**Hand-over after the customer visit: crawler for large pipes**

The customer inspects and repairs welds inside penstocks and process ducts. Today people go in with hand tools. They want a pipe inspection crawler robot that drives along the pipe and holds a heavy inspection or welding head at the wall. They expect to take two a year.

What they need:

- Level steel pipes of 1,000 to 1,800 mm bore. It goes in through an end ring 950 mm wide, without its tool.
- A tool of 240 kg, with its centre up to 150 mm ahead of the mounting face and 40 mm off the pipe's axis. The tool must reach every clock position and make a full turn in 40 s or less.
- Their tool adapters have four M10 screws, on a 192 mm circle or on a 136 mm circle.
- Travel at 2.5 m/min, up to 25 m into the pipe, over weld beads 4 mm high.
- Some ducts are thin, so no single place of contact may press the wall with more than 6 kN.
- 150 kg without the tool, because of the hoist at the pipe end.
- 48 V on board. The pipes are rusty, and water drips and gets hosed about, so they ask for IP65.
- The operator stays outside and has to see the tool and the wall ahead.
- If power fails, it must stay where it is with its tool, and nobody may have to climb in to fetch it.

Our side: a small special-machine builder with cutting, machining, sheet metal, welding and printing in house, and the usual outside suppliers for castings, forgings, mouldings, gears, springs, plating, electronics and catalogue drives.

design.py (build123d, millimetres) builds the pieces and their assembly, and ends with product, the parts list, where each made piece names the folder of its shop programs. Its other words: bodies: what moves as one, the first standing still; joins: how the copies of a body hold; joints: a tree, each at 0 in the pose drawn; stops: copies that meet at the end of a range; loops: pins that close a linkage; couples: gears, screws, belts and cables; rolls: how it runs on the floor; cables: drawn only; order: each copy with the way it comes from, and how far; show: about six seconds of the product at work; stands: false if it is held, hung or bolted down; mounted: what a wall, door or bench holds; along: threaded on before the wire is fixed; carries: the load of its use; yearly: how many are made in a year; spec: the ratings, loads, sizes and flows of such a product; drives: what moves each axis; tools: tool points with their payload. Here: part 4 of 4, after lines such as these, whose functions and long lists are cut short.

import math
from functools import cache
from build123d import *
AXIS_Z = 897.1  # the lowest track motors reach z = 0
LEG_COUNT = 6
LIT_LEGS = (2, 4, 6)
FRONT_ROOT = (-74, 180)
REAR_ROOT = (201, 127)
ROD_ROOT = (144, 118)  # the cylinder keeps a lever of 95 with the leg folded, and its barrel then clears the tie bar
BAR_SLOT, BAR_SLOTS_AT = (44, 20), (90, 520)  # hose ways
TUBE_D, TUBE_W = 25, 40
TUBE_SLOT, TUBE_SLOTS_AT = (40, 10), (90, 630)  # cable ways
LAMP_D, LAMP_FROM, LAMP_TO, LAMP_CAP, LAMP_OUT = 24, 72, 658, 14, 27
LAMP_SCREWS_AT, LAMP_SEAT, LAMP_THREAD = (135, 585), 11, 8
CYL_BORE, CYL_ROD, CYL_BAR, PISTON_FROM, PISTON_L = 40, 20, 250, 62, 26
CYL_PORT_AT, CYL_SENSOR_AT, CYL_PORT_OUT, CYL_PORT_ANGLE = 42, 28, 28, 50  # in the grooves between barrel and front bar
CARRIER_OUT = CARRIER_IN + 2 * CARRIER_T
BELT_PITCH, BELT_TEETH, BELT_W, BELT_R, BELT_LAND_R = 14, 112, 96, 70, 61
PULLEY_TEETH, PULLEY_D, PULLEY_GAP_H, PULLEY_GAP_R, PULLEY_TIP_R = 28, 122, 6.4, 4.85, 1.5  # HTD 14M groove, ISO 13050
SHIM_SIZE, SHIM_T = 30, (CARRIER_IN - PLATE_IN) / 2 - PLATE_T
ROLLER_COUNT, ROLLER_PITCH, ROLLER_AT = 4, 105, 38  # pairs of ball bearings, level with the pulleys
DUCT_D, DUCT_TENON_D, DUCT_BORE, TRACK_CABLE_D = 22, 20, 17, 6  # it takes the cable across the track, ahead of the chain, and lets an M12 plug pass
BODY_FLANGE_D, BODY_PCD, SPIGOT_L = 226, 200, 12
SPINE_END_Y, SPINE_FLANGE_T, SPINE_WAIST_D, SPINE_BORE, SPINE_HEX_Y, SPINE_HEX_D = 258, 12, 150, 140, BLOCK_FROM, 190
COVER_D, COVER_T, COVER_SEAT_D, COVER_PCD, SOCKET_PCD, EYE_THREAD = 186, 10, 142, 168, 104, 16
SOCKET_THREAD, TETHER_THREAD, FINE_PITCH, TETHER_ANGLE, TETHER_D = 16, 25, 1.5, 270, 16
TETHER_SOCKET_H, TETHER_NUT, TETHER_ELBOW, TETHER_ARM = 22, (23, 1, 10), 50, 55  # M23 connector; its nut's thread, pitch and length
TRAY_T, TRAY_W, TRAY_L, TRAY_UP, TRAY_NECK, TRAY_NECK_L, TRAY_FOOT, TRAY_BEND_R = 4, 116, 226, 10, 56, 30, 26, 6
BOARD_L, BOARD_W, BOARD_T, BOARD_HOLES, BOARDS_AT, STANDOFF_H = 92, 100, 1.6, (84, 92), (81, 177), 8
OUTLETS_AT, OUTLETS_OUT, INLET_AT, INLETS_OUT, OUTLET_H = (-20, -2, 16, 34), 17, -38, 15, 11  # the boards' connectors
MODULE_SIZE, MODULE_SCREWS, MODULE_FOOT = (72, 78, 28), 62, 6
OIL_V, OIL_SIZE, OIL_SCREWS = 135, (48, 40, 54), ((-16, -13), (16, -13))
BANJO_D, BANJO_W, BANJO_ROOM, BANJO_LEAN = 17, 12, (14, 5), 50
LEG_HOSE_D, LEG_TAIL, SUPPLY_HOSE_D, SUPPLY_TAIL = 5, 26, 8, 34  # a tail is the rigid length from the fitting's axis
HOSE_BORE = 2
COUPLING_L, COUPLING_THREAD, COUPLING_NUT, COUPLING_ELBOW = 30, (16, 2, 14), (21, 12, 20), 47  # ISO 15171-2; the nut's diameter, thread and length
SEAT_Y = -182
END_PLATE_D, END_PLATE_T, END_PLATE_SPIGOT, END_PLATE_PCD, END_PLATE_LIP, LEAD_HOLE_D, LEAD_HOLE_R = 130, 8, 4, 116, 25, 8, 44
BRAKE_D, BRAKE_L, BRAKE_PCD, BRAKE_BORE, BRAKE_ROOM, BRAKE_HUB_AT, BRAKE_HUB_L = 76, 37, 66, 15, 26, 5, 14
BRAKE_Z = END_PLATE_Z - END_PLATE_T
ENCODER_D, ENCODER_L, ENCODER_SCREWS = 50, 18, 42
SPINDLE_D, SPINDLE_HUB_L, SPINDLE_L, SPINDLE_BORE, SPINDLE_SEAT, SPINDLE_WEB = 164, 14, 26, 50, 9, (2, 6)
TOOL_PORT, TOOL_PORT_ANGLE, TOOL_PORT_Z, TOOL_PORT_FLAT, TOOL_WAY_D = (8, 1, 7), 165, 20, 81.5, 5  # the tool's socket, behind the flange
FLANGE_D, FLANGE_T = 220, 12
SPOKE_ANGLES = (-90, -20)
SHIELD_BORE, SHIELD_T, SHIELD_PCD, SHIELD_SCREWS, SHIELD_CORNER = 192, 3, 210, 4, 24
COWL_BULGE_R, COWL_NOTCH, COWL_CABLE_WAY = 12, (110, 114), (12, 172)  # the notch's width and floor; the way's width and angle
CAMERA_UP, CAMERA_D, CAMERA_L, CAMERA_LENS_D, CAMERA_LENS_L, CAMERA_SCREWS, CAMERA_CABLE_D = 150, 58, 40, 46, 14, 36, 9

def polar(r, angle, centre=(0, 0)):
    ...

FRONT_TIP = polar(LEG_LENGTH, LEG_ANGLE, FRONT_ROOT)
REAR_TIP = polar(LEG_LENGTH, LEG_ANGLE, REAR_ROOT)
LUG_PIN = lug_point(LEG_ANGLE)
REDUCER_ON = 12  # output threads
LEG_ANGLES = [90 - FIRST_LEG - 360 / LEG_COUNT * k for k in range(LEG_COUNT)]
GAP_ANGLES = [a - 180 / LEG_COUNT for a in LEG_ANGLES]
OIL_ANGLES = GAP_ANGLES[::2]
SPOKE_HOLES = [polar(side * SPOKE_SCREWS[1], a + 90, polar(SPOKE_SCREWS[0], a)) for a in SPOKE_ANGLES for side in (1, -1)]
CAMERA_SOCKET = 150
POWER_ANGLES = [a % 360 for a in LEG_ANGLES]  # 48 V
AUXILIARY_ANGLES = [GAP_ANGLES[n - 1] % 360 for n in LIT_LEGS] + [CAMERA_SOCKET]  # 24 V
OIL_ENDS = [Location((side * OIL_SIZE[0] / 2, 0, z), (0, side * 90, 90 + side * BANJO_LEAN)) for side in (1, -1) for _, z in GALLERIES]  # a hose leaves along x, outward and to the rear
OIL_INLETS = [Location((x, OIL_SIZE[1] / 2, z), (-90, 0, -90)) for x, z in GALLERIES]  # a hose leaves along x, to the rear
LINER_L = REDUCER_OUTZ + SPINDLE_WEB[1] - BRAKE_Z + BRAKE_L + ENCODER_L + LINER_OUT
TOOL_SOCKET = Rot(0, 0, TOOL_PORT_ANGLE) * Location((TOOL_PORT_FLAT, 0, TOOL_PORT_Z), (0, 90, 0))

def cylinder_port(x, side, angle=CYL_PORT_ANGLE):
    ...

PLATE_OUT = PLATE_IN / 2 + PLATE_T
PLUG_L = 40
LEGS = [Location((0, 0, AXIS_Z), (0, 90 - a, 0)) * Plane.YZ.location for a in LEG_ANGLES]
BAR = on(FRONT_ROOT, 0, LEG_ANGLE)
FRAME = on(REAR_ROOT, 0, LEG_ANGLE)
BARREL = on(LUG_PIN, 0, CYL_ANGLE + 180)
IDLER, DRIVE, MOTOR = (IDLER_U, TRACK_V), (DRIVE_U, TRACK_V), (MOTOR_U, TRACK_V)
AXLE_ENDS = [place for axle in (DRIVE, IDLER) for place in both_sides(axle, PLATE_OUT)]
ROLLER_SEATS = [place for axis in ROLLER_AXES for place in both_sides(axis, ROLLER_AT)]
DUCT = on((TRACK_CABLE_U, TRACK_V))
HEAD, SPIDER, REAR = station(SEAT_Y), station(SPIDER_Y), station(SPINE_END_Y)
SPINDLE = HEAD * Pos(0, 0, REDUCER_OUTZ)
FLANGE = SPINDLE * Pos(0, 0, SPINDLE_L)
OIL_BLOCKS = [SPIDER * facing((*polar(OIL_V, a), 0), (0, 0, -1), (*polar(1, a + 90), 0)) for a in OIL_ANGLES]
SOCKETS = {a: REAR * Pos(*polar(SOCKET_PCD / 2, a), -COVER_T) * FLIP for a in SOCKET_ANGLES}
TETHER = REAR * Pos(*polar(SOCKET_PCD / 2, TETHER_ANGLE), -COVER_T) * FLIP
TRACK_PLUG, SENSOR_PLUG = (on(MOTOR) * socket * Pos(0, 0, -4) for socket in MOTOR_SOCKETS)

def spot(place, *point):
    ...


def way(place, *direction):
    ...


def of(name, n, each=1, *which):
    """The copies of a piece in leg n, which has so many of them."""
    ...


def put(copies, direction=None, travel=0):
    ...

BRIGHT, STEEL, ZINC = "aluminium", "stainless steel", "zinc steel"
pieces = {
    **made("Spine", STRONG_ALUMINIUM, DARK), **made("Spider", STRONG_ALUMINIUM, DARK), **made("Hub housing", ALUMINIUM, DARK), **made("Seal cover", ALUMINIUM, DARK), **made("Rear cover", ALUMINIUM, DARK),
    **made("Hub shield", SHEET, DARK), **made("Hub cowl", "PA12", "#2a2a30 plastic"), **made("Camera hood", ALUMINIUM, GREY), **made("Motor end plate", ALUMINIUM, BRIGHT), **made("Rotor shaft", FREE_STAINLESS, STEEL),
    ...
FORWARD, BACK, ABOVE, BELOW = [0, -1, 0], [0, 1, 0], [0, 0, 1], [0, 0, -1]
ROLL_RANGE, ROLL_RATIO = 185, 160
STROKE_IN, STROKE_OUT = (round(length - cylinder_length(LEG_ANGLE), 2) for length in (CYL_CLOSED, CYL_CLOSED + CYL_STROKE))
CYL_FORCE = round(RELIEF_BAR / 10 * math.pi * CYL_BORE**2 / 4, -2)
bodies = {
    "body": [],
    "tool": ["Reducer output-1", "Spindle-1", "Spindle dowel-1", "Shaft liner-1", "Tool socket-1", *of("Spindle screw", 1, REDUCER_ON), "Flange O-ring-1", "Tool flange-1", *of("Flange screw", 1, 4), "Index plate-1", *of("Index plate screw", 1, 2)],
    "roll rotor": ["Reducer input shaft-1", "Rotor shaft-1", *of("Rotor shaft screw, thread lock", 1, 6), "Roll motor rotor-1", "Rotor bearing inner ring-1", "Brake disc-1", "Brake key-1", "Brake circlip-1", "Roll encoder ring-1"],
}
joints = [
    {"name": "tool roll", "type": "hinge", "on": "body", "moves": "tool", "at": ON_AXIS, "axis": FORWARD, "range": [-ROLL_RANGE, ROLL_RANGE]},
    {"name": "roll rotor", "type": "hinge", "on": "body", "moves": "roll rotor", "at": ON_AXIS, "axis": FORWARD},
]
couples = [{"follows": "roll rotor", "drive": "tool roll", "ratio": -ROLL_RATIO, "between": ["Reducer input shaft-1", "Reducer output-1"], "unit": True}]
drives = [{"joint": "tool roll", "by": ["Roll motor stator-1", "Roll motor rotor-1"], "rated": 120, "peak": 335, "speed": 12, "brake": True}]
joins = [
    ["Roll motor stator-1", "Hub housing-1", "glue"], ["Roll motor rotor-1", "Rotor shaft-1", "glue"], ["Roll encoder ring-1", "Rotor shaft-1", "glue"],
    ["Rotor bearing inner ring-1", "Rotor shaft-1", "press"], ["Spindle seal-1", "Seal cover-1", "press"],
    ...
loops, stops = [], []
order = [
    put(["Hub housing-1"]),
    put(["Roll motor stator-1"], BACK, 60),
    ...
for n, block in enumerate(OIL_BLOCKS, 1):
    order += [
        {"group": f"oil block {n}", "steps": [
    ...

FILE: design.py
for n, leg in enumerate(LEGS, 1):
    across, back_across, outward = way(leg, 0, 0, 1), way(leg, 0, 0, -1), way(leg, 0, 1, 0)
    along_leg, ahead, behind = way(leg * BAR, 1, 0, 0), way(leg * BAR, 0, 1, 0), way(leg * BAR, 0, -1, 0)
    bar, root_boss_n, lug, tie, web, block, base = (f"{name}-{n}" for name in ("Front bar", "Root boss", "Cylinder lug", "Tie bar", "Web plate", "Root block", "Carrier base"))
    bosses, tubes, eyes, cheeks, ribs, bushes = (f"Front tip boss-{n}", f"Tip boss-{n}"), of("Rear tube", n, 2), of("Frame eye", n, 2), of("Carrier cheek", n, 2), of("Cheek rib", n, 2), of("Pivot bush", n, 6)
    pins, washers, nuts, clips = of("Pivot pin", n, 3), of("Pivot washer", n, 3), of("Pivot lock nut", n, 3), of("Pin circlip", n, 4)
    axles, halves, inners, outers, pulley_screws = of("Axle", n, 2), of("Pulley half", n, 4), of("Pulley bearing inner ring", n, 4), of("Pulley bearing outer ring", n, 4), of("Pulley screw, thread lock", n, 8)
    barrel_n, rod_n, eye_bushes = f"Cylinder barrel-{n}", f"Cylinder rod-{n}", of("Cylinder bush", n, 2)
    duct, duct_grommet_n, plug_n = f"Cable duct-{n}", f"Duct grommet-{n}", f"Cable plug-{LEG_COUNT + n}"
    bar_grommets, tube_grommets, frame_bushes, root_pins = of("Hose grommet", n, 3), of("Cable grommet", n, 2), of("Frame bush", n, 2), of("Root pin", n, 2)
    shafts, roller_rings, rollers = of("Roller shaft", n, ROLLER_COUNT), of("Road roller inner ring", n, len(ROLLER_SEATS)), of("Road roller", n, len(ROLLER_SEATS))
    cams, axle_screws = of("Cam washer", n, len(AXLE_ENDS)), of("Axle screw, thread lock", n, len(AXLE_ENDS))
    lit = LIT_LEGS.index(n) + 1 if n in LIT_LEGS else 0
    sleeves, lamps, lamp_screws = of("Lamp sleeve", n, 4), of("Tube lamp", lit, 2) if lit else [], of("Lamp screw", lit, 4) if lit else []
    bodies |= {
        f"front bar {n}": [bar, root_boss_n, bosses[0], lug, *bushes[:4], *bar_grommets, f"Lug pin-{n}", clips[3]],
        f"rear frame {n}": [*tubes, *eyes, bosses[1], tie, web, *bushes[4:], *frame_bushes, *tube_grommets, *sleeves, *lamps, *lamp_screws],
        f"rod {n}": [rod_n, eye_bushes[1]],
        f"barrel {n}": [barrel_n, eye_bushes[0]],
        f"carrier {n}": [base, *cheeks, *ribs, *pins[1:], *washers[1:], *nuts[1:], *axles, *inners, *of("Tab screw, thread lock", n, 4), *of("Tab shim", n, 4), *of("Post", n, 2), *of("Track motor screw, thread lock", n, 4),
                         *axle_screws, *cams, *shafts, *roller_rings, duct, duct_grommet_n, plug_n, *[f"{name}-{n}" for name in ("Motor plate", "Cable plate", "Track motor", "Sensor plug")],
                         f"Track belt-{n}", f"Drive chain-{n}"],
        f"drive pulley {n}": [*halves[:2], *outers[:2], *pulley_screws[:4], f"Drive sprocket-{n}"],
        f"idler {n}": [*halves[2:], *outers[2:], *pulley_screws[4:], f"Idler disc-{n}"],
        f"motor shaft {n}": [f"{name}-{n}" for name in ("Track motor shaft", "Motor sprocket", "Motor key", "Sprocket set screw, thread lock")],
        **{roller.lower(): [roller] for roller in rollers},
    }
    joints += [
        {"name": f"rod pivot {n}", "type": "hinge", "on": "body", "moves": f"rod {n}", "at": spot(leg, *ROD_ROOT, 0), "axis": across},
        {"name": f"leg {n}", "type": "slide", "on": f"rod {n}", "moves": f"barrel {n}", "at": spot(leg, *LUG_PIN, 0), "axis": way(leg * BARREL, -1, 0, 0), "range": [STROKE_IN, STROKE_OUT]},
        {"name": f"front root {n}", "type": "hinge", "on": "body", "moves": f"front bar {n}", "at": spot(leg, *FRONT_ROOT, 0), "axis": across},
        {"name": f"rear root {n}", "type": "hinge", "on": "body", "moves": f"rear frame {n}", "at": spot(leg, *REAR_ROOT, 0), "axis": across},
        {"name": f"carrier pivot {n}", "type": "hinge", "on": f"front bar {n}", "moves": f"carrier {n}", "at": spot(leg, *FRONT_TIP, 0), "axis": across},
        {"name": f"track {n}", "type": "hinge", "on": f"carrier {n}", "moves": f"drive pulley {n}", "at": spot(leg, *DRIVE, 0), "axis": across},
        {"name": f"idler {n}", "type": "hinge", "on": f"carrier {n}", "moves": f"idler {n}", "at": spot(leg, *IDLER, 0), "axis": across},
        {"name": f"track motor {n}", "type": "hinge", "on": f"carrier {n}", "moves": f"motor shaft {n}", "at": spot(leg, *MOTOR, 0), "axis": across},
        *[{"name": roller.lower(), "type": "hinge", "on": f"carrier {n}", "moves": roller.lower(), "at": spot(leg * seat, 0, 0, 0), "axis": across} for roller, seat in zip(rollers, ROLLER_SEATS)],
    ]
    stops += [{"joint": f"leg {n}", "at": end, "between": [rod_n, barrel_n]} for end in (STROKE_IN, STROKE_OUT)]
    loops += [{"between": [f"barrel {n}", f"front bar {n}"], "at": spot(leg, *LUG_PIN, 0), "axis": across},
              {"between": [f"rear frame {n}", f"carrier {n}"], "at": spot(leg, *REAR_TIP, 0), "axis": across}]
    couples += [{"follows": f"track motor {n}", "drive": f"track {n}", "between": [f"Motor sprocket-{n}", f"Drive sprocket-{n}"], "belt": f"Drive chain-{n}"},
                {"follows": f"idler {n}", "drive": f"track {n}", "between": [halves[2], halves[0]], "belt": f"Track belt-{n}"}]
    drives += [{"joint": f"leg {n}", "by": [barrel_n, rod_n], "rated": CYL_FORCE, "peak": CYL_FORCE, "speed": 8, "brake": True},
               {"joint": f"track {n}", "by": [f"Track motor-{n}", f"Track motor shaft-{n}"], "rated": 40, "peak": 65, "speed": 46, "brake": True}]
    # The front bar's bosses, then its lug, are MAG welded all round with fillets of leg 4; the toe at the lug's inner end is dressed smooth
    joins += [[piece, bar, "weld"] for piece in (root_boss_n, bosses[0], lug)] + [[cheek_n, piece, "weld"] for cheek_n, rib in zip(cheeks, ribs) for piece in (base, rib)]
    joins += [[piece, tube, "weld"] for k, tube in enumerate(tubes) for piece in (eyes[k], bosses[1], tie, web, *sleeves[2 * k:2 * k + 2])]
    # Bushes and bearing rings are drawn at their fitted size: the interference lies in their own tolerance
    joins += [[bush, seat, "press"] for bush, seat in zip(bushes, (root_boss_n, root_boss_n, bosses[0], bosses[0], bosses[1], bosses[1]))]
    joins += [[bush, seat, "press"] for bush, seat in (*zip(eye_bushes, (barrel_n, rod_n)), *zip(frame_bushes, eyes))]
    joins += [[ring, seat, "press"] for ring, seat in (*zip(outers, halves), *zip(inners, (axles[0], axles[0], axles[1], axles[1])))]
    joins += [[ring, shafts[k // 2], "press"] for k, ring in enumerate(roller_rings)] + [[duct_grommet_n, duct, "press"]]
    order += [
        {"group": f"cylinder {n}", "steps": [put([barrel_n, rod_n]), put(eye_bushes, across, 30)]},
        {"group": f"rear frame {n}", "steps": [
            put([tie]), put(tubes, ahead, 20), put(eyes, way(leg * BAR, -1, 0, 0), 30), put([bosses[1]], along_leg, 30), put([web], behind, 20), put(sleeves, ahead, 35),
            put([bushes[4], frame_bushes[0]], across, 14), put([bushes[5], frame_bushes[1]], back_across, 14), put(tube_grommets, behind, 15),
            *([put(lamps, ahead, 20), put(lamp_screws, behind, 40)] if lit else [])]},
        {"group": f"root block {n}", "steps": [put([block]), put([f"@cylinder {n}"], way(leg * BARREL, -1, 0, 0), 60), put([f"Rod pin-{n}"], across, 75), put([clips[2]], back_across, 25)]},
        put([f"@root block {n}"], outward, 60),
        put(of("Root block screw", n, 4), outward, 40),
        put([f"@rear frame {n}"], along_leg, 60),
        put(root_pins[:1], back_across, 31), put(root_pins[1:], across, 31), put(clips[:1], across, 6), put(clips[1:2], back_across, 6),
        {"group": f"front bar {n}", "steps": [
            put([bar]), put([root_boss_n, bosses[0]], across, 80), put([lug], behind, 20), put(bushes[0:4:2], across, 14), put(bushes[1:4:2], back_across, 14),
            put(bar_grommets[:1], behind, 15), put(bar_grommets[1:2], across, 15), put(bar_grommets[2:], back_across, 15)]},
        put([f"@front bar {n}"], ahead, 100),
        put([pins[0]], across, 140), put([f"Lug pin-{n}"], across, 50), put([washers[0], clips[3]], back_across, 22), put([nuts[0]], back_across, 20),
        {"group": f"carrier {n}", "steps": [put([base]), put([cheeks[0]], across, 20), put([cheeks[1]], back_across, 20), put(ribs[:1], across, 10), put(ribs[1:], back_across, 10)]},
        put([f"@carrier {n}"], outward, 130),
        put(pins[1:], across, 140), put(washers[1:], back_across, 22), put(nuts[1:], back_across, 20),
        *[{"group": f"{half} with bearing", "steps": [put([half]), put([inner, outer], side, 25)]} for half, inner, outer, side in zip(halves, inners, outers, (back_across, across) * 2)],
        *[{"group": f"{disc} with pulley", "steps": [
            put([axles[k]]), put([f"@{halves[2 * k]} with bearing"], across, 55), put([disc], back_across, 55), put([f"@{halves[2 * k + 1]} with bearing"], back_across, 55),
            put(pulley_screws[4 * k:4 * k + 2], across, 55), put(pulley_screws[4 * k + 2:4 * k + 4], back_across, 55)]} for k, disc in enumerate((f"Drive sprocket-{n}", f"Idler disc-{n}"))],
        *[{"group": f"{shaft} with rollers", "steps": [put([shaft]), *[put([roller_rings[2 * k + end], rollers[2 * k + end]], side, 20) for end, side in enumerate((across, back_across))]]} for k, shaft in enumerate(shafts)],
        {"group": f"track {n}", "steps": [
            put([f"Motor plate-{n}"]), put([f"Track motor-{n}", f"Track motor shaft-{n}"], across, 70), put(of("Track motor screw, thread lock", n, 4), back_across, 60),
            put([f"Motor key-{n}"], way(leg, 0, -1, 0), 70), put([f"Motor sprocket-{n}"], back_across, 25), put([f"Sprocket set screw, thread lock-{n}"], way(leg, 0, -1, 0), 20),
            put([f"@Drive sprocket-{n} with pulley"], back_across, 20), put([f"@Idler disc-{n} with pulley"], back_across, 20),
            put(cams[::2], across, 10), put(axle_screws[::2], across, 25), *[put([f"@{shaft} with rollers"], back_across, 110) for shaft in shafts], {"put": [f"Drive chain-{n}"], "in_place": "opened"},
            put([*of("Post", n, 2), duct], back_across, 110), put([f"Track belt-{n}"], back_across, 110), put([f"Cable plate-{n}"], back_across, 30),
            put(cams[1::2], back_across, 10), put(axle_screws[1::2], back_across, 25)]},
        put([f"@track {n}"], outward, 90),
        *[{"put": of("Tab shim", n, 4, k, k + 2), "path": [[SHIM_SIZE * c for c in move] for move in (outward, side)]} for k, side in ((1, across), (2, back_across))],
        put(of("Tab screw, thread lock", n, 4, 1, 3), across, 25), put(of("Tab screw, thread lock", n, 4, 2, 4), back_across, 25),
        put([plug_n], FORWARD, 15), put([f"Sensor plug-{n}"], way(leg, 0, -1, 0), 15), put([duct_grommet_n], back_across, 15),
    ]

order += [
    {"group": "shield", "steps": [put(["Hub shield-1"]), put(["Camera-1", "Camera hood-1"], FORWARD, 20), put(of("Camera screw, thread lock", 1, 4), BACK, 15)]},
    put(["@shield"], FORWARD, 130),
    put(of("Cowl post", 1, SHIELD_SCREWS), FORWARD, 20),
    put(["Hub cowl-1"], FORWARD, 110),
    put(of("Cowl screw, thread lock", 1, SHIELD_SCREWS), FORWARD, 20),
    {"group": "guard", "steps": [put(["Guard ring-1"]), put(of("Ring spoke", 1, len(SPOKE_ANGLES)), FORWARD, 20)]},
    put(["@guard"], FORWARD, 30),
    put(of("Spoke screw", 1, len(SPOKE_HOLES)), FORWARD, 25),
    put(["Spindle dowel-1"], FORWARD, 25),
    {"group": "spindle", "steps": [put(["Spindle-1"]), put(["Shaft liner-1"], BACK, 15), put(["Tool socket-1"], way(SPINDLE * TOOL_SOCKET, 0, 0, 1), 10)]},
    put(["@spindle"], FORWARD, LINER_L + 10),
    put(of("Spindle screw", 1, REDUCER_ON), FORWARD, 40),
    {"group": "flange", "steps": [put(["Tool flange-1"]), put(["Index plate-1"], BACK, 15), put(of("Index plate screw", 1, 2), BACK, 20)]},
    put(["Flange O-ring-1"], FORWARD, 10),
    put(["@flange"], FORWARD, 25),
    put(of("Flange screw", 1, 4), FORWARD, 30),
    {"group": "electronics", "steps": [
        put(["Rear cover-1"]), put(["Cover O-ring-1"], FORWARD, 15), put(["Tether socket-1"], BACK, 20), put([*of("Cable socket", 1, LEG_COUNT), *of("Auxiliary socket", 1, len(AUXILIARY_ANGLES))], BACK, 20),
        put(["Eye O-ring-1"], BACK, 10), put(["Recovery eye-1"], BACK, 35),
        put(["Electronics tray-1"], FORWARD, 20), put(of("Tray screw, thread lock", 1, 2), FORWARD, 20), put(["Bus module-1", "Roll servo drive-1"], BELOW, 90), put(of("Module screw", 1, 4), BELOW, 40),
        put(of("Board standoff", 1, 8), ABOVE, 20), put(["Fuse board-1", "Auxiliary board-1"], ABOVE, 90), put(of("Board screw, thread lock", 1, 8), ABOVE, 20)]},
    put(["@electronics"], BACK, 250),
    put(of("Cover screw", 1, LEG_COUNT), BACK, 30),
    put([*of("Cable plug", 1, LEG_COUNT), *of("Auxiliary plug", 1, len(AUXILIARY_ANGLES))], BACK, 70),
    put(["Tether plug-1"], BACK, 20),
    *[put(of("Hose elbow", n, len(OIL_INLETS)), way(block, 0, 1, 0), 15) for n, block in enumerate(OIL_BLOCKS, 1)],
]

# ---------------------------------------------------------------- Cables and hoses
# All that joins them to the robot comes off by hand: the tether at an M23 socket in the rear cover, the hoses at self-sealing couplings on the oil blocks.
# Tether, 30 m: 2 x 6 mm2 for 48 V (3.1 V lost at the rated current), 2 x 2.5 mm2 for 24 V (1.2 V lost), 4 x 0.5 mm2 for the stop line, 2 x 0.75 mm2 for the brake release, and Ethernet.
# 48 V, 18 A rated and 29 A peak, behind a 25 A breaker: tether -> two cores of 6 mm2 -> Fuse board -> six track motors (2.1 A, 3.5 A peak, T4 A, 0.75 mm2; driver, brake and encoder
#     in the unit, on CAN in the track cable), the tool's socket (2 A and CAN, T4 A, 0.5 mm2), and the roll servo drive (3 A, 6 A peak, T6.3 A, 1 mm2), which has the leads of the roll motor, its brake and its encoder.
# 24 V, 3 A, behind a 6 A breaker: tether -> 2 x 1 mm2 -> Auxiliary board -> three lamp pairs (0.75 A each), camera (0.2 A), bus module with inclinometer (0.15 A), and the servo drive's logic (0.2 A); T1.6 A, 0.34 mm2.
# Stroke sensors, 4-20 mA: each is fed and read by the driver of its leg's track motor, which reports on CAN.
# Brake release, 24 V, 1.2 A, behind T2 A: battery -> hold-to-run key switch -> tether -> a ring lead through two signal pins of the six 48 V sockets -> track cable -> each motor's release pin.
# Stop: the two-channel button opens, by contacts, the 48 V line and the brake release (the track brakes close), the pump and the oil valves' coils (the valves shut), and the stop line:
#     tether -> the servo drive's two safe-torque-off inputs and the 24 V, 0.6 A of the roll brake. Only lamps, camera and logic stay on.
# Ethernet: tether -> bus module -> camera. CAN: bus module -> Fuse board -> every 48 V outlet.
# Oil, 208 bar at most in the spreading lines: two neighbouring legs share a circuit, so the robot stands on three points. A proportional seat valve on the power pack -> spreading hose -> oil block -> a hose inside each front bar -> cylinder.
#     One folding hose forks to all three blocks. At rest the spreading lines are shut; once the legs bear, the folding line is open to the tank. A cylinder's hose-burst valve holds its leg if a hose fails.
#     The accumulator lets a track ride over a 5 mm weld with a sixth more force; for bores under 1,200 it is charged to 32 bar.
# Force limit: each spreading line has a relief valve on the power pack, which is set for the pipe to 5 kN on the wall: 208 bar, where a fixed stop ends its setting, up to a bore of 1,000, 178 at 1,100, 123 at 1,400, 87 at 1,700, 45 at 2,000, 21 at 2,080.
#     The PLC reads strokes and pressures, and keeps under these figures where the bore changes.
# Bracing: at 208 bar the cylinder gives 3.7 kN on the wall with the leg folded, 5 in a bore of 1,000, and more in every wider one. The lowest pair holds its stroke; each of its legs carries 2.3 kN of robot and payload,
#     and the press of the leg opposite. The other pairs press with 3 kN, less what would take a lower leg over 4.3 kN: 2 kN on the level at full payload, where the overhang needs 1.8 in a bore of 1,000; narrower ones take less payload.
#     A track's pull turns its leg too, so the PLC corrects each pressure by the motors' current and the legs' angle.
# The upper legs hold the tool's overhang: a tool is fitted after bracing and taken off before folding, and the PLC folds no upper leg while the pressures show one.
# Recovery without power: the robot stays braced on all six tracks, the battery opens their brakes, and the rope rolls it out with about 1 kN. The winch slips at 3.3 kN,
#     which on six shut brakes is 21 N m at each gearbox. With the tether cut, the lever on each motor opens its brake.
def via(place, *stations, body="body"):
    """Each station is a point and the cable's heading there, both in the frame of the place."""
    return [[body, spot(place, *point), way(place, *heading)] for point, heading in stations]


def cable(d, finish, *runs):
    return {"d": d, "finish": finish, "through": [station for run in runs for station in run]}


def winding(place, *turns):
    """A run about the place's z through (radius, angle, z)."""
    stations = []
    for k, (r, angle, z) in enumerate(turns):
        before, after = turns[max(k - 1, 0)], turns[min(k + 1, len(turns) - 1)]
        heading = polar(after[0] - before[0], angle, polar(r * math.radians(after[1] - before[1]), angle + 90))
        stations.append(((*polar(r, angle), z), (*heading, after[2] - before[2])))
    return via(place, *stations)


def from_plug(angle):
    return via(SOCKETS[angle % 360], ((0, 0, PLUG_L), Z_UP))


X_UP, X_DOWN, Y_UP, Y_DOWN, Z_UP, Z_DOWN = (1, 0, 0), (-1, 0, 0), (0, 1, 0), (0, -1, 0), (0, 0, 1), (0, 0, -1)
SHEATH, GREY_SHEATH, HOSE = "black rubber", "light grey plastic", "black rubber"
IN_TUBE = -TUBE_W - 7  # beside the lamps' sleeves
BUNDLE, BUNDLE_D = REAR * Pos(0, -70, -270), 22  # four hoses of 30 m in one sleeve
FORK = BUNDLE * Pos(0, 4, 70)  # a crimped junction, where the folding hose parts into three
cables = []
for n, (leg, angle, gap) in enumerate(zip(LEGS, LEG_ANGLES, GAP_ANGLES), 1):
    frame, bar, barrel, carrier = (f"{name} {n}" for name in ("rear frame", "front bar", "barrel", "carrier"))
    cables.append(cable(  # track: up inside a rear tube, in a slack loop round the pivot, through the cheek's window, in an arch to the duct, and beyond it along the plate to the motor's plug
        TRACK_CABLE_D, GREY_SHEATH, from_plug(angle), via(leg, ((350, 82, -10), (-0.1, 1, -0.35))),
        via(leg * FRAME, ((TUBE_SLOTS_AT[0], -11, -TUBE_W), (0.6, 0.8, 0)), ((LAMP_SCREWS_AT[0], 0, IN_TUBE), X_UP), ((LAMP_SCREWS_AT[1], 0, IN_TUBE), X_UP),
            ((TUBE_SLOTS_AT[1] + 2, -11, -TUBE_W), (0.85, -0.5, 0)), ((672, -42, -TUBE_W), (0.9, -0.4, 0)), body=frame),
        via(leg, ((485, 812, -38), (-0.8, 0.6, 0)), ((415, 826, -34), (-1, 0, -0.2)), ((378, 827, -CARRIER_OUT / 2), (-0.55, 0.1, -0.8)), ((300, 868, -126), (-0.75, 0.45, -0.45)), ((208, 914, -142), (-0.87, 0.35, 0.3)), body=carrier),
        via(leg * DUCT, ((0, 0, -PLATE_OUT - 30), Z_UP), ((0, 0, PLATE_OUT + 2), Z_UP), ((2, -24, PLATE_OUT + 26), (0.25, -1, 0)), body=carrier),
        via(leg * TRACK_PLUG, ((0, 0, PLUG_L + 28), Z_DOWN), ((0, 0, PLUG_L), Z_DOWN), body=carrier)))
    block, near = OIL_BLOCKS[(n - 1) // 2], 1 if n % 2 else -1  # the side of the leg on which its oil block stands
    for end, side, bow in zip(OIL_ENDS[1 - near:], (1, -1), ((26, 204, 34 * near), (10, 198, 24 * near))):  # spreading, folding: a free arc at the root has the slack for the leg's swing
        cables.append(cable(
            LEG_HOSE_D, HOSE, via(block * end, ((LEG_TAIL, 0, BANJO_W / 2), X_UP)), via(leg, (bow, (0, 0.85, -0.5 * near))),
            via(leg * BAR, ((BAR_SLOTS_AT[0], -23.5, 3.2 * side), (0.7, 0.7, 0)), ((BAR_SLOTS_AT[0] + 50, -2, 4 * side), X_UP), ((BAR_SLOTS_AT[1] - 50, -2, 5 * side), X_UP),
                ((BAR_SLOTS_AT[1] - 4, -2, 23.5 * side), (0.85, 0, 0.5 * side)), ((BAR_SLOTS_AT[1] + 18, -10, 30.5 * side), (0.8, -0.6, -0.05 * side)), body=bar),
            via(leg * BARREL * cylinder_port(CYL_PORT_AT, side), ((12, 0, CYL_PORT_OUT), X_DOWN), body=barrel)))
    cables.append(cable(  # stroke sensor: a slack arc round the cheek, to the motor's second socket
        4, SHEATH, via(leg * BARREL * cylinder_port(CYL_SENSOR_AT, 1), ((0, 0, CYL_PORT_OUT), Z_UP), ((0, 10, CYL_PORT_OUT + 24), (0, 0.75, 0.65)), body=barrel),
        via(leg, ((210, 732, 72), (0.9, -0.2, 0.35)), ((266, 750, 79), (0.7, 0.7, 0)), body=carrier), via(leg * SENSOR_PLUG, ((0, 0, PLUG_L + 8), Z_DOWN), ((0, 0, PLUG_L), Z_DOWN), body=carrier)))
    if n in LIT_LEGS:
        cables += [
            cable(5, SHEATH, from_plug(gap), via(leg, ((332, 70, 22), (0, 1, 0)), ((306, 99, 38), (-0.85, 0.3, 0.4)), ((262, 112, 54), (-0.8, 0.55, 0.2))),
                  via(leg * FRAME, ((40, 6, 62), (0.15, 0.9, -0.3)), ((LAMP_FROM, LAMP_OUT, TUBE_W), X_UP), body=frame)),
            cable(4, SHEATH, via(leg * FRAME, ((LAMP_TO, LAMP_OUT, TUBE_W), X_UP), ((LAMP_TO + 18, LAMP_OUT, TUBE_W - 18), Z_DOWN), ((LAMP_TO + 18, LAMP_OUT, 18 - TUBE_W), Z_DOWN), ((LAMP_TO, LAMP_OUT, -TUBE_W), X_DOWN), body=frame))]

for gap, block in zip(OIL_ANGLES, OIL_BLOCKS):
    apart, out = 17 if gap % 180 == 90 else 5, OIL_SIZE[1] / 2 + COUPLING_ELBOW  # the lowest pair passes on both sides of the tether
    for inlet, side, end in zip(OIL_INLETS, (-1, 1), (BUNDLE * Pos(*polar(6.5, gap)), FORK * Pos(*polar(5, gap), 0))):  # spreading, folding
        cables.append(cable(SUPPLY_HOSE_D, HOSE, via(block * inlet, ((SUPPLY_TAIL, 0, COUPLING_ELBOW), X_UP)),
                            via(block, ((7 * side, out - 22, 140), (0, -0.35, 1)), ((5 * side, 0, 270), (0, -0.15, 1)), ((apart * side, -14, 372), (0, -0.2, 1))), via(end, ((0, 0, 0), Z_DOWN))))
cables += [cable(20, STEEL, via(FORK, ((0, 0, 0), Z_DOWN), ((0, 0, -25), Z_DOWN))), cable(SUPPLY_HOSE_D, HOSE, via(FORK, ((0, 0, -25), Z_DOWN)), via(BUNDLE, ((0, 3, 0), Z_DOWN)))]

FLOOR = -AXIS_Z
EYE_RING = -COVER_T - 48  # the inside of the recovery eye's ring
TETHER_GRIP = ((0, -170, -110), (-0.1, -0.45, -0.9)), ((-35, -265, -250), (0, -0.9, -0.5))
BUNDLE_GRIP = (8, -125, -425), (0.15, -0.85, -0.5)
cables += [
    cable(CAMERA_CABLE_D, SHEATH, from_plug(CAMERA_SOCKET),  # it loops round the hub, and goes under the cowl to the camera
          via(REAR, ((-24, 48, -92), (0.65, 0.75, -0.15)), ((2, 115, -90), (0, 1, 0.15)), ((0, 166, -20), Z_UP), ((0, 172, 120), (0, 0.15, 1)), ((-12, 196, 230), (-0.05, 0.15, 1)), ((-14, 202, 330), (0.1, 0, 1))),
          winding(HEAD, (208, 84, -56), (212, 70, -54), (204, 48, -58), (202, 26, -60), (186, -5, -60), (181, -40, -60), (192, -68, -58), (226, -88, -52), (224, -100, -52), (194, -118, -56), (184, -137, -58), (186, -158, -58), (182, -174, -60)),
          via(HEAD, ((*polar(152, COWL_CABLE_WAY[1]), -59), (*polar(-1, COWL_CABLE_WAY[1] + 22), 0)), ((-86, 42, -58), (0.85, 0.5, 0)), ((-36, 74, -58), (0.95, 0.3, 0)), ((0, COWL_NOTCH[1] - 2, -58), Y_UP), ((0, CAMERA_UP - CAMERA_D / 2, -58), Y_UP))),
    cable(TETHER_D, "#16225a rubber", via(TETHER, ((0, TETHER_ARM, TETHER_ELBOW), Y_UP)),  # tether
          via(REAR, *TETHER_GRIP, ((13, -542, -340), (0.2, -1, -0.25)), ((40, -735, -380), (-0.05, -1, 0)), ((-30, -862, -350), (-0.85, -0.45, 0.15)),
              ((-200, FLOOR + TETHER_D / 2, -330), (-1, 0, -0.1)), ((-500, FLOOR + TETHER_D / 2, -540), (-0.75, 0, -0.65)), ((-680, FLOOR + TETHER_D / 2, -720), (-0.7, 0, -0.7)))),
    cable(BUNDLE_D, HOSE, via(BUNDLE, ((0, 0, 0), Z_DOWN)),
          via(REAR, BUNDLE_GRIP, ((22, -300, -450), (-0.05, -1, 0)), ((-115, -642, -455), (-0.62, -0.8, 0)), ((-260, -820, -465), (-0.55, -0.75, -0.35)), ((-335, FLOOR + BUNDLE_D / 2, -640), (-0.1, 0, -1)))),
    # Tether and bundle each hang on the recovery eye by a stocking grip and its wire, so that their plugs take no pull
    cable(TETHER_D + 3, STEEL, via(REAR, *TETHER_GRIP)),
    cable(4, STEEL, via(REAR, ((0, -8, EYE_RING), (0, -0.3, -1)), ((0, -50, -88), (0, -1, -0.15)), (TETHER_GRIP[0][0], (0, -1, -0.2)))),
    cable(4, STEEL, via(REAR, ((-3, 10, EYE_RING), Z_DOWN), ((-3, -5, -280), (0, -0.1, -1)), (BUNDLE_GRIP[0], (0.05, -0.85, -0.5)))),
    cable(6, "black fabric", via(REAR, ((2, 10, EYE_RING), Z_DOWN), ((4, -2, -240), (0.1, -0.1, -1)), ((36, -60, -305), (0.05, -1, -0.1)), ((16, -160, -305), Y_DOWN), ((45, -620, -330), (0.07, -1, 0)), ((57, -765, -330), Y_DOWN),  # recovery rope
                                 ((0, FLOOR + 3, -290), (-0.8, 0, 0.6)), ((-120, FLOOR + 3, -260), (-0.9, 0, -0.4)))),
]

# Inside the spine: leads lie along the wall, and drop onto the boards' connectors.
BOARD_TOP, WALL_R = TRAY_UP + TRAY_T + STANDOFF_H + BOARD_T + OUTLET_H, 64
MODULE_Y, MODULE_HALF = TRAY_UP - 17, (MODULE_SCREWS - 12) / 2
POWER_LEAD, AUXILIARY_LEAD = 5, 3.5


def connector(board, side, along):
    return side * (INLETS_OUT if along == INLET_AT else OUTLETS_OUT), SPIGOT_L + BOARDS_AT[board] + along


def onto_board(x, z, heading, bend=16):
    """A lead that comes level, with this heading in x and z, and drops onto a connector."""
    return via(REAR, ((x - heading[0] * bend, BOARD_TOP + bend, z - heading[1] * bend), (heading[0], 0, heading[1])), ((x, BOARD_TOP, z), Y_DOWN))


def from_socket(angle, board, side, along):
    x, z = connector(board, side, along)
    d, r = (AUXILIARY_LEAD, WALL_R - 3) if board else (POWER_LEAD, WALL_R + 2.5)
    out = via(REAR, ((*polar(SOCKET_PCD / 2, angle), 5), Z_UP), ((*polar(SOCKET_PCD / 2, angle), 15), Z_UP))
    if 60 <= angle <= 120:
        return cable(d, SHEATH, out, onto_board(x, z, (0, 1)))
    start, end = (angle + 90) % 360 - 90, 90 - side * 52
    wall = winding(REAR, (SOCKET_PCD / 2 + 6, start, 32), (r, (start + end) / 2, z / 2 + 4), (r, end, z - 26))[1:]
    return cable(d, SHEATH, out, wall, onto_board(x, z, (-0.8 * side, 0.6)))


def to_module(d, board, side, along, module, at):
    """From a module's side, round the tray's edge, onto a board's connector."""
    (x, z), start = connector(board, side, along), SPIGOT_L + BOARDS_AT[module] + at
    return cable(d, SHEATH, via(REAR, ((side * MODULE_SIZE[1] / 2, MODULE_Y, start), (side, 0, 0)), ((side * (WALL_R - 3), TRAY_UP + 2, (3 * start + z) / 4), (0, 1, (z - start) / 45)), ((side * 50, 40, z), (-0.6 * side, 0.8, 0))),
                 onto_board(x, z, (-side, 0)))


def from_tether(x, y):
    return via(REAR, ((x, y - SOCKET_PCD / 2, -COVER_T), Z_UP), ((x, y - SOCKET_PCD / 2, SPIGOT_L), Z_UP))


def jumper(start, end):
    """From the back of one socket to the next."""
    r, middle = SOCKET_PCD / 2 - 5, (start + end) / 2
    pins = [((*polar(r, start + 3), z), Z_UP) for z in ((-COVER_T, 5) if start % 360 == TETHER_ANGLE else (5,))]
    return cable(2, "white plastic", via(REAR, *pins, ((*polar(r - 3, middle), SPIGOT_L + 8), (*polar(1, middle + 90), 0)), ((*polar(r, end - 3), 5), Z_DOWN)))


def service_coil(r, start, end, rear, front):
    """The spare length that lets the tray slide out with the cover."""
    return winding(REAR, *[(r, start + (end - start) * k / 6, rear + (front - rear) * k / 6) for k in range(7)])


DRIVE_FRONT, END_PLATE_BACK = SPIGOT_L + BOARDS_AT[1] + MODULE_HALF, SPINE_END_Y - SEAT_Y + BRAKE_Z
RELEASE_RING = [TETHER_ANGLE - 360, *sorted((a + 90) % 360 - 90 for a in POWER_ANGLES)]
INLET_X, INLET_Z = connector(0, 1, INLET_AT)
cables += [
    *[from_socket(angle, 0, side, along) for side, angles in ((1, (60, 0, 300)), (-1, (120, 180, 240))) for angle, along in zip(angles, OUTLETS_AT)],
    *[from_socket(angle, 1, side, along) for side, angles in ((1, (90, 330)), (-1, (150, 210))) for angle, along in zip(angles, OUTLETS_AT)],
    *[cable(4.6, colour, from_tether(*core), winding(REAR, (50, -80, 20), (43, -32, 27 + k), (45, 5, 30 + k), (55, 39, 41 + k))[1:], onto_board(INLET_X + 0.7 * k, INLET_Z + k, (-0.8, 0.6), 14))
      for colour, core, k in (("red plastic", (5, 2.5), -2.5), ("black plastic", (5, -2.5), 2.5))],  # 48 V
    cable(5, "red plastic", from_tether(0, -5), winding(REAR, (56, -85, 30), (WALL_R, -50, 68), (WALL_R + 2, -5, 90), (WALL_R + 2, 36, 103), (WALL_R + 1, 58, 120))[1:], onto_board(*connector(1, 1, INLET_AT), (-0.6, 0.8))),  # 24 V
    cable(4, "yellow plastic", from_tether(-5, -2), via(REAR, ((-10, -48, 120), Z_UP), ((0, TRAY_UP - MODULE_SIZE[2], SPIGOT_L + BOARDS_AT[1]), Y_UP))),  # stop line
    *[jumper(start, end) for start, end in zip(RELEASE_RING, RELEASE_RING[1:])],  # brake release
    cable(4, "green plastic", from_tether(-2, 4), via(REAR, ((-12, MODULE_Y, SPIGOT_L + BOARDS_AT[0] - MODULE_HALF), Z_UP))),  # Ethernet
    cable(3, "green plastic", via(REAR, ((*polar(SOCKET_PCD / 2 - 4, CAMERA_SOCKET), 5), Z_UP), ((-40, 4, 36), (0.15, -0.7, 0.7)), ((-30, MODULE_Y, SPIGOT_L + BOARDS_AT[0] - MODULE_HALF), Z_UP))),  # Ethernet to the camera's socket
    to_module(POWER_LEAD, 0, 1, OUTLETS_AT[3], 1, -15), to_module(AUXILIARY_LEAD, 1, 1, OUTLETS_AT[2], 1, 15), to_module(AUXILIARY_LEAD, 1, -1, OUTLETS_AT[2], 0, 18),  # supplies of drive and bus module
    to_module(3, 0, -1, INLET_AT, 0, -18),  # CAN
    cable(4, SHEATH, via(SPINDLE * TOOL_SOCKET, ((0, 0, 2 - TOOL_PORT[2]), Z_DOWN), ((0.3, 0, 14 - TOOL_PORT_FLAT), Z_DOWN), body="tool"),  # the tool's loose cores twist over the whole length of the liner
          via(SPINDLE, ((0, 0, SPINDLE_WEB[1]), Z_DOWN), ((0, 0, SPINDLE_WEB[1] - LINER_L), Z_DOWN), body="tool"),
          via(REAR, ((0, 26, 244), (0, 1, -0.6)), ((0, 46, 200), Z_DOWN)), onto_board(*connector(0, -1, OUTLETS_AT[3]), (-0.5, -0.87))),
    cable(5, "orange plastic", via(REAR, ((0, MODULE_Y - 5, DRIVE_FRONT), Z_UP)), service_coil(56, -35, 225, 264, 292),  # roll motor
          via(REAR, ((0, -LEAD_HOLE_R, END_PLATE_BACK - 4), Z_UP), ((0, -LEAD_HOLE_R, END_PLATE_BACK + END_PLATE_T + END_PLATE_SPIGOT), Z_UP), ((0, -34, END_PLATE_BACK + 29), (0, 0.85, 0.5)))),
    cable(3, "red plastic", via(REAR, ((26, MODULE_Y, DRIVE_FRONT), Z_UP)), service_coil(62, 10, 315, 252, 302), via(REAR, ((BRAKE_D / 2 - 2, -12, END_PLATE_BACK - 24), (-0.9, 0.45, 0)))),  # brake
    cable(3, GREY_SHEATH, via(REAR, ((-16, MODULE_Y, DRIVE_FRONT), Z_UP)), service_coil(48, -100, 250, 241, 243), via(REAR, ((14, -7, END_PLATE_BACK - BRAKE_L - ENCODER_L), Z_UP))),  # encoder
]

LEG_NUMBERS, TRAVEL, PAYLOAD = range(1, LEG_COUNT + 1), 400, 240
product = {
    "name": "Six-legged pipe inspection crawler robot",
    "yearly": 2,
    "pieces": pieces,
    "bodies": bodies,
    "joins": joins,
    "joints": joints,
    "stops": stops,
    "loops": loops,
    "couples": couples,
    "drives": drives,
    "tools": [{"on": "Tool flange-1", "at": spot(FLANGE, 0, 0, FLANGE_T), "payload_kg": PAYLOAD}],  # at full payload the load's centre lies within 190 of the face (the reducer's bearing, 580 N m) and 50 of the axis
    "carries": [{"on": ["Tool flange-1"], "newtons": round(9.81 * PAYLOAD)}],
    "stands": False,
    "mounted": [f"Track belt-{n}" for n in LEG_NUMBERS],  # nothing is bolted down: the legs brace all six tracks on the pipe's wall
    "rolls": {"along": FORWARD, "wheels": []},
    "cables": cables,
    "order": order,
    "show": [
        {"move": {f"leg {n}": STROKE_IN for n in LEG_NUMBERS}, "seconds": 1.5},
        {"move": {f"leg {n}": 0 for n in LEG_NUMBERS}, "seconds": 1.5},
        {"light": True, "move": {"roll": TRAVEL, **{f"track {n}": -round(360 * TRAVEL / (PULLEY_TEETH * BELT_PITCH)) for n in LEG_NUMBERS}}, "seconds": 1.5},
        {"move": {"tool roll": ROLL_RANGE}, "seconds": 1.5},
    ],
    "spec": {"grams": 150000, "volts": 48, "ip": 65,
             "flows": [{"of": "hydraulic oil", "bar": CYL_BAR, "bore": HOSE_BORE, "in": spot(OIL_BLOCKS[0] * inlet, SUPPLY_TAIL - 2, 0, COUPLING_ELBOW), "out": spot(OIL_BLOCKS[0] * end, LEG_TAIL - 2, 0, BANJO_W / 2)}
                       for inlet, end in zip(2 * OIL_INLETS, OIL_ENDS)]},
}
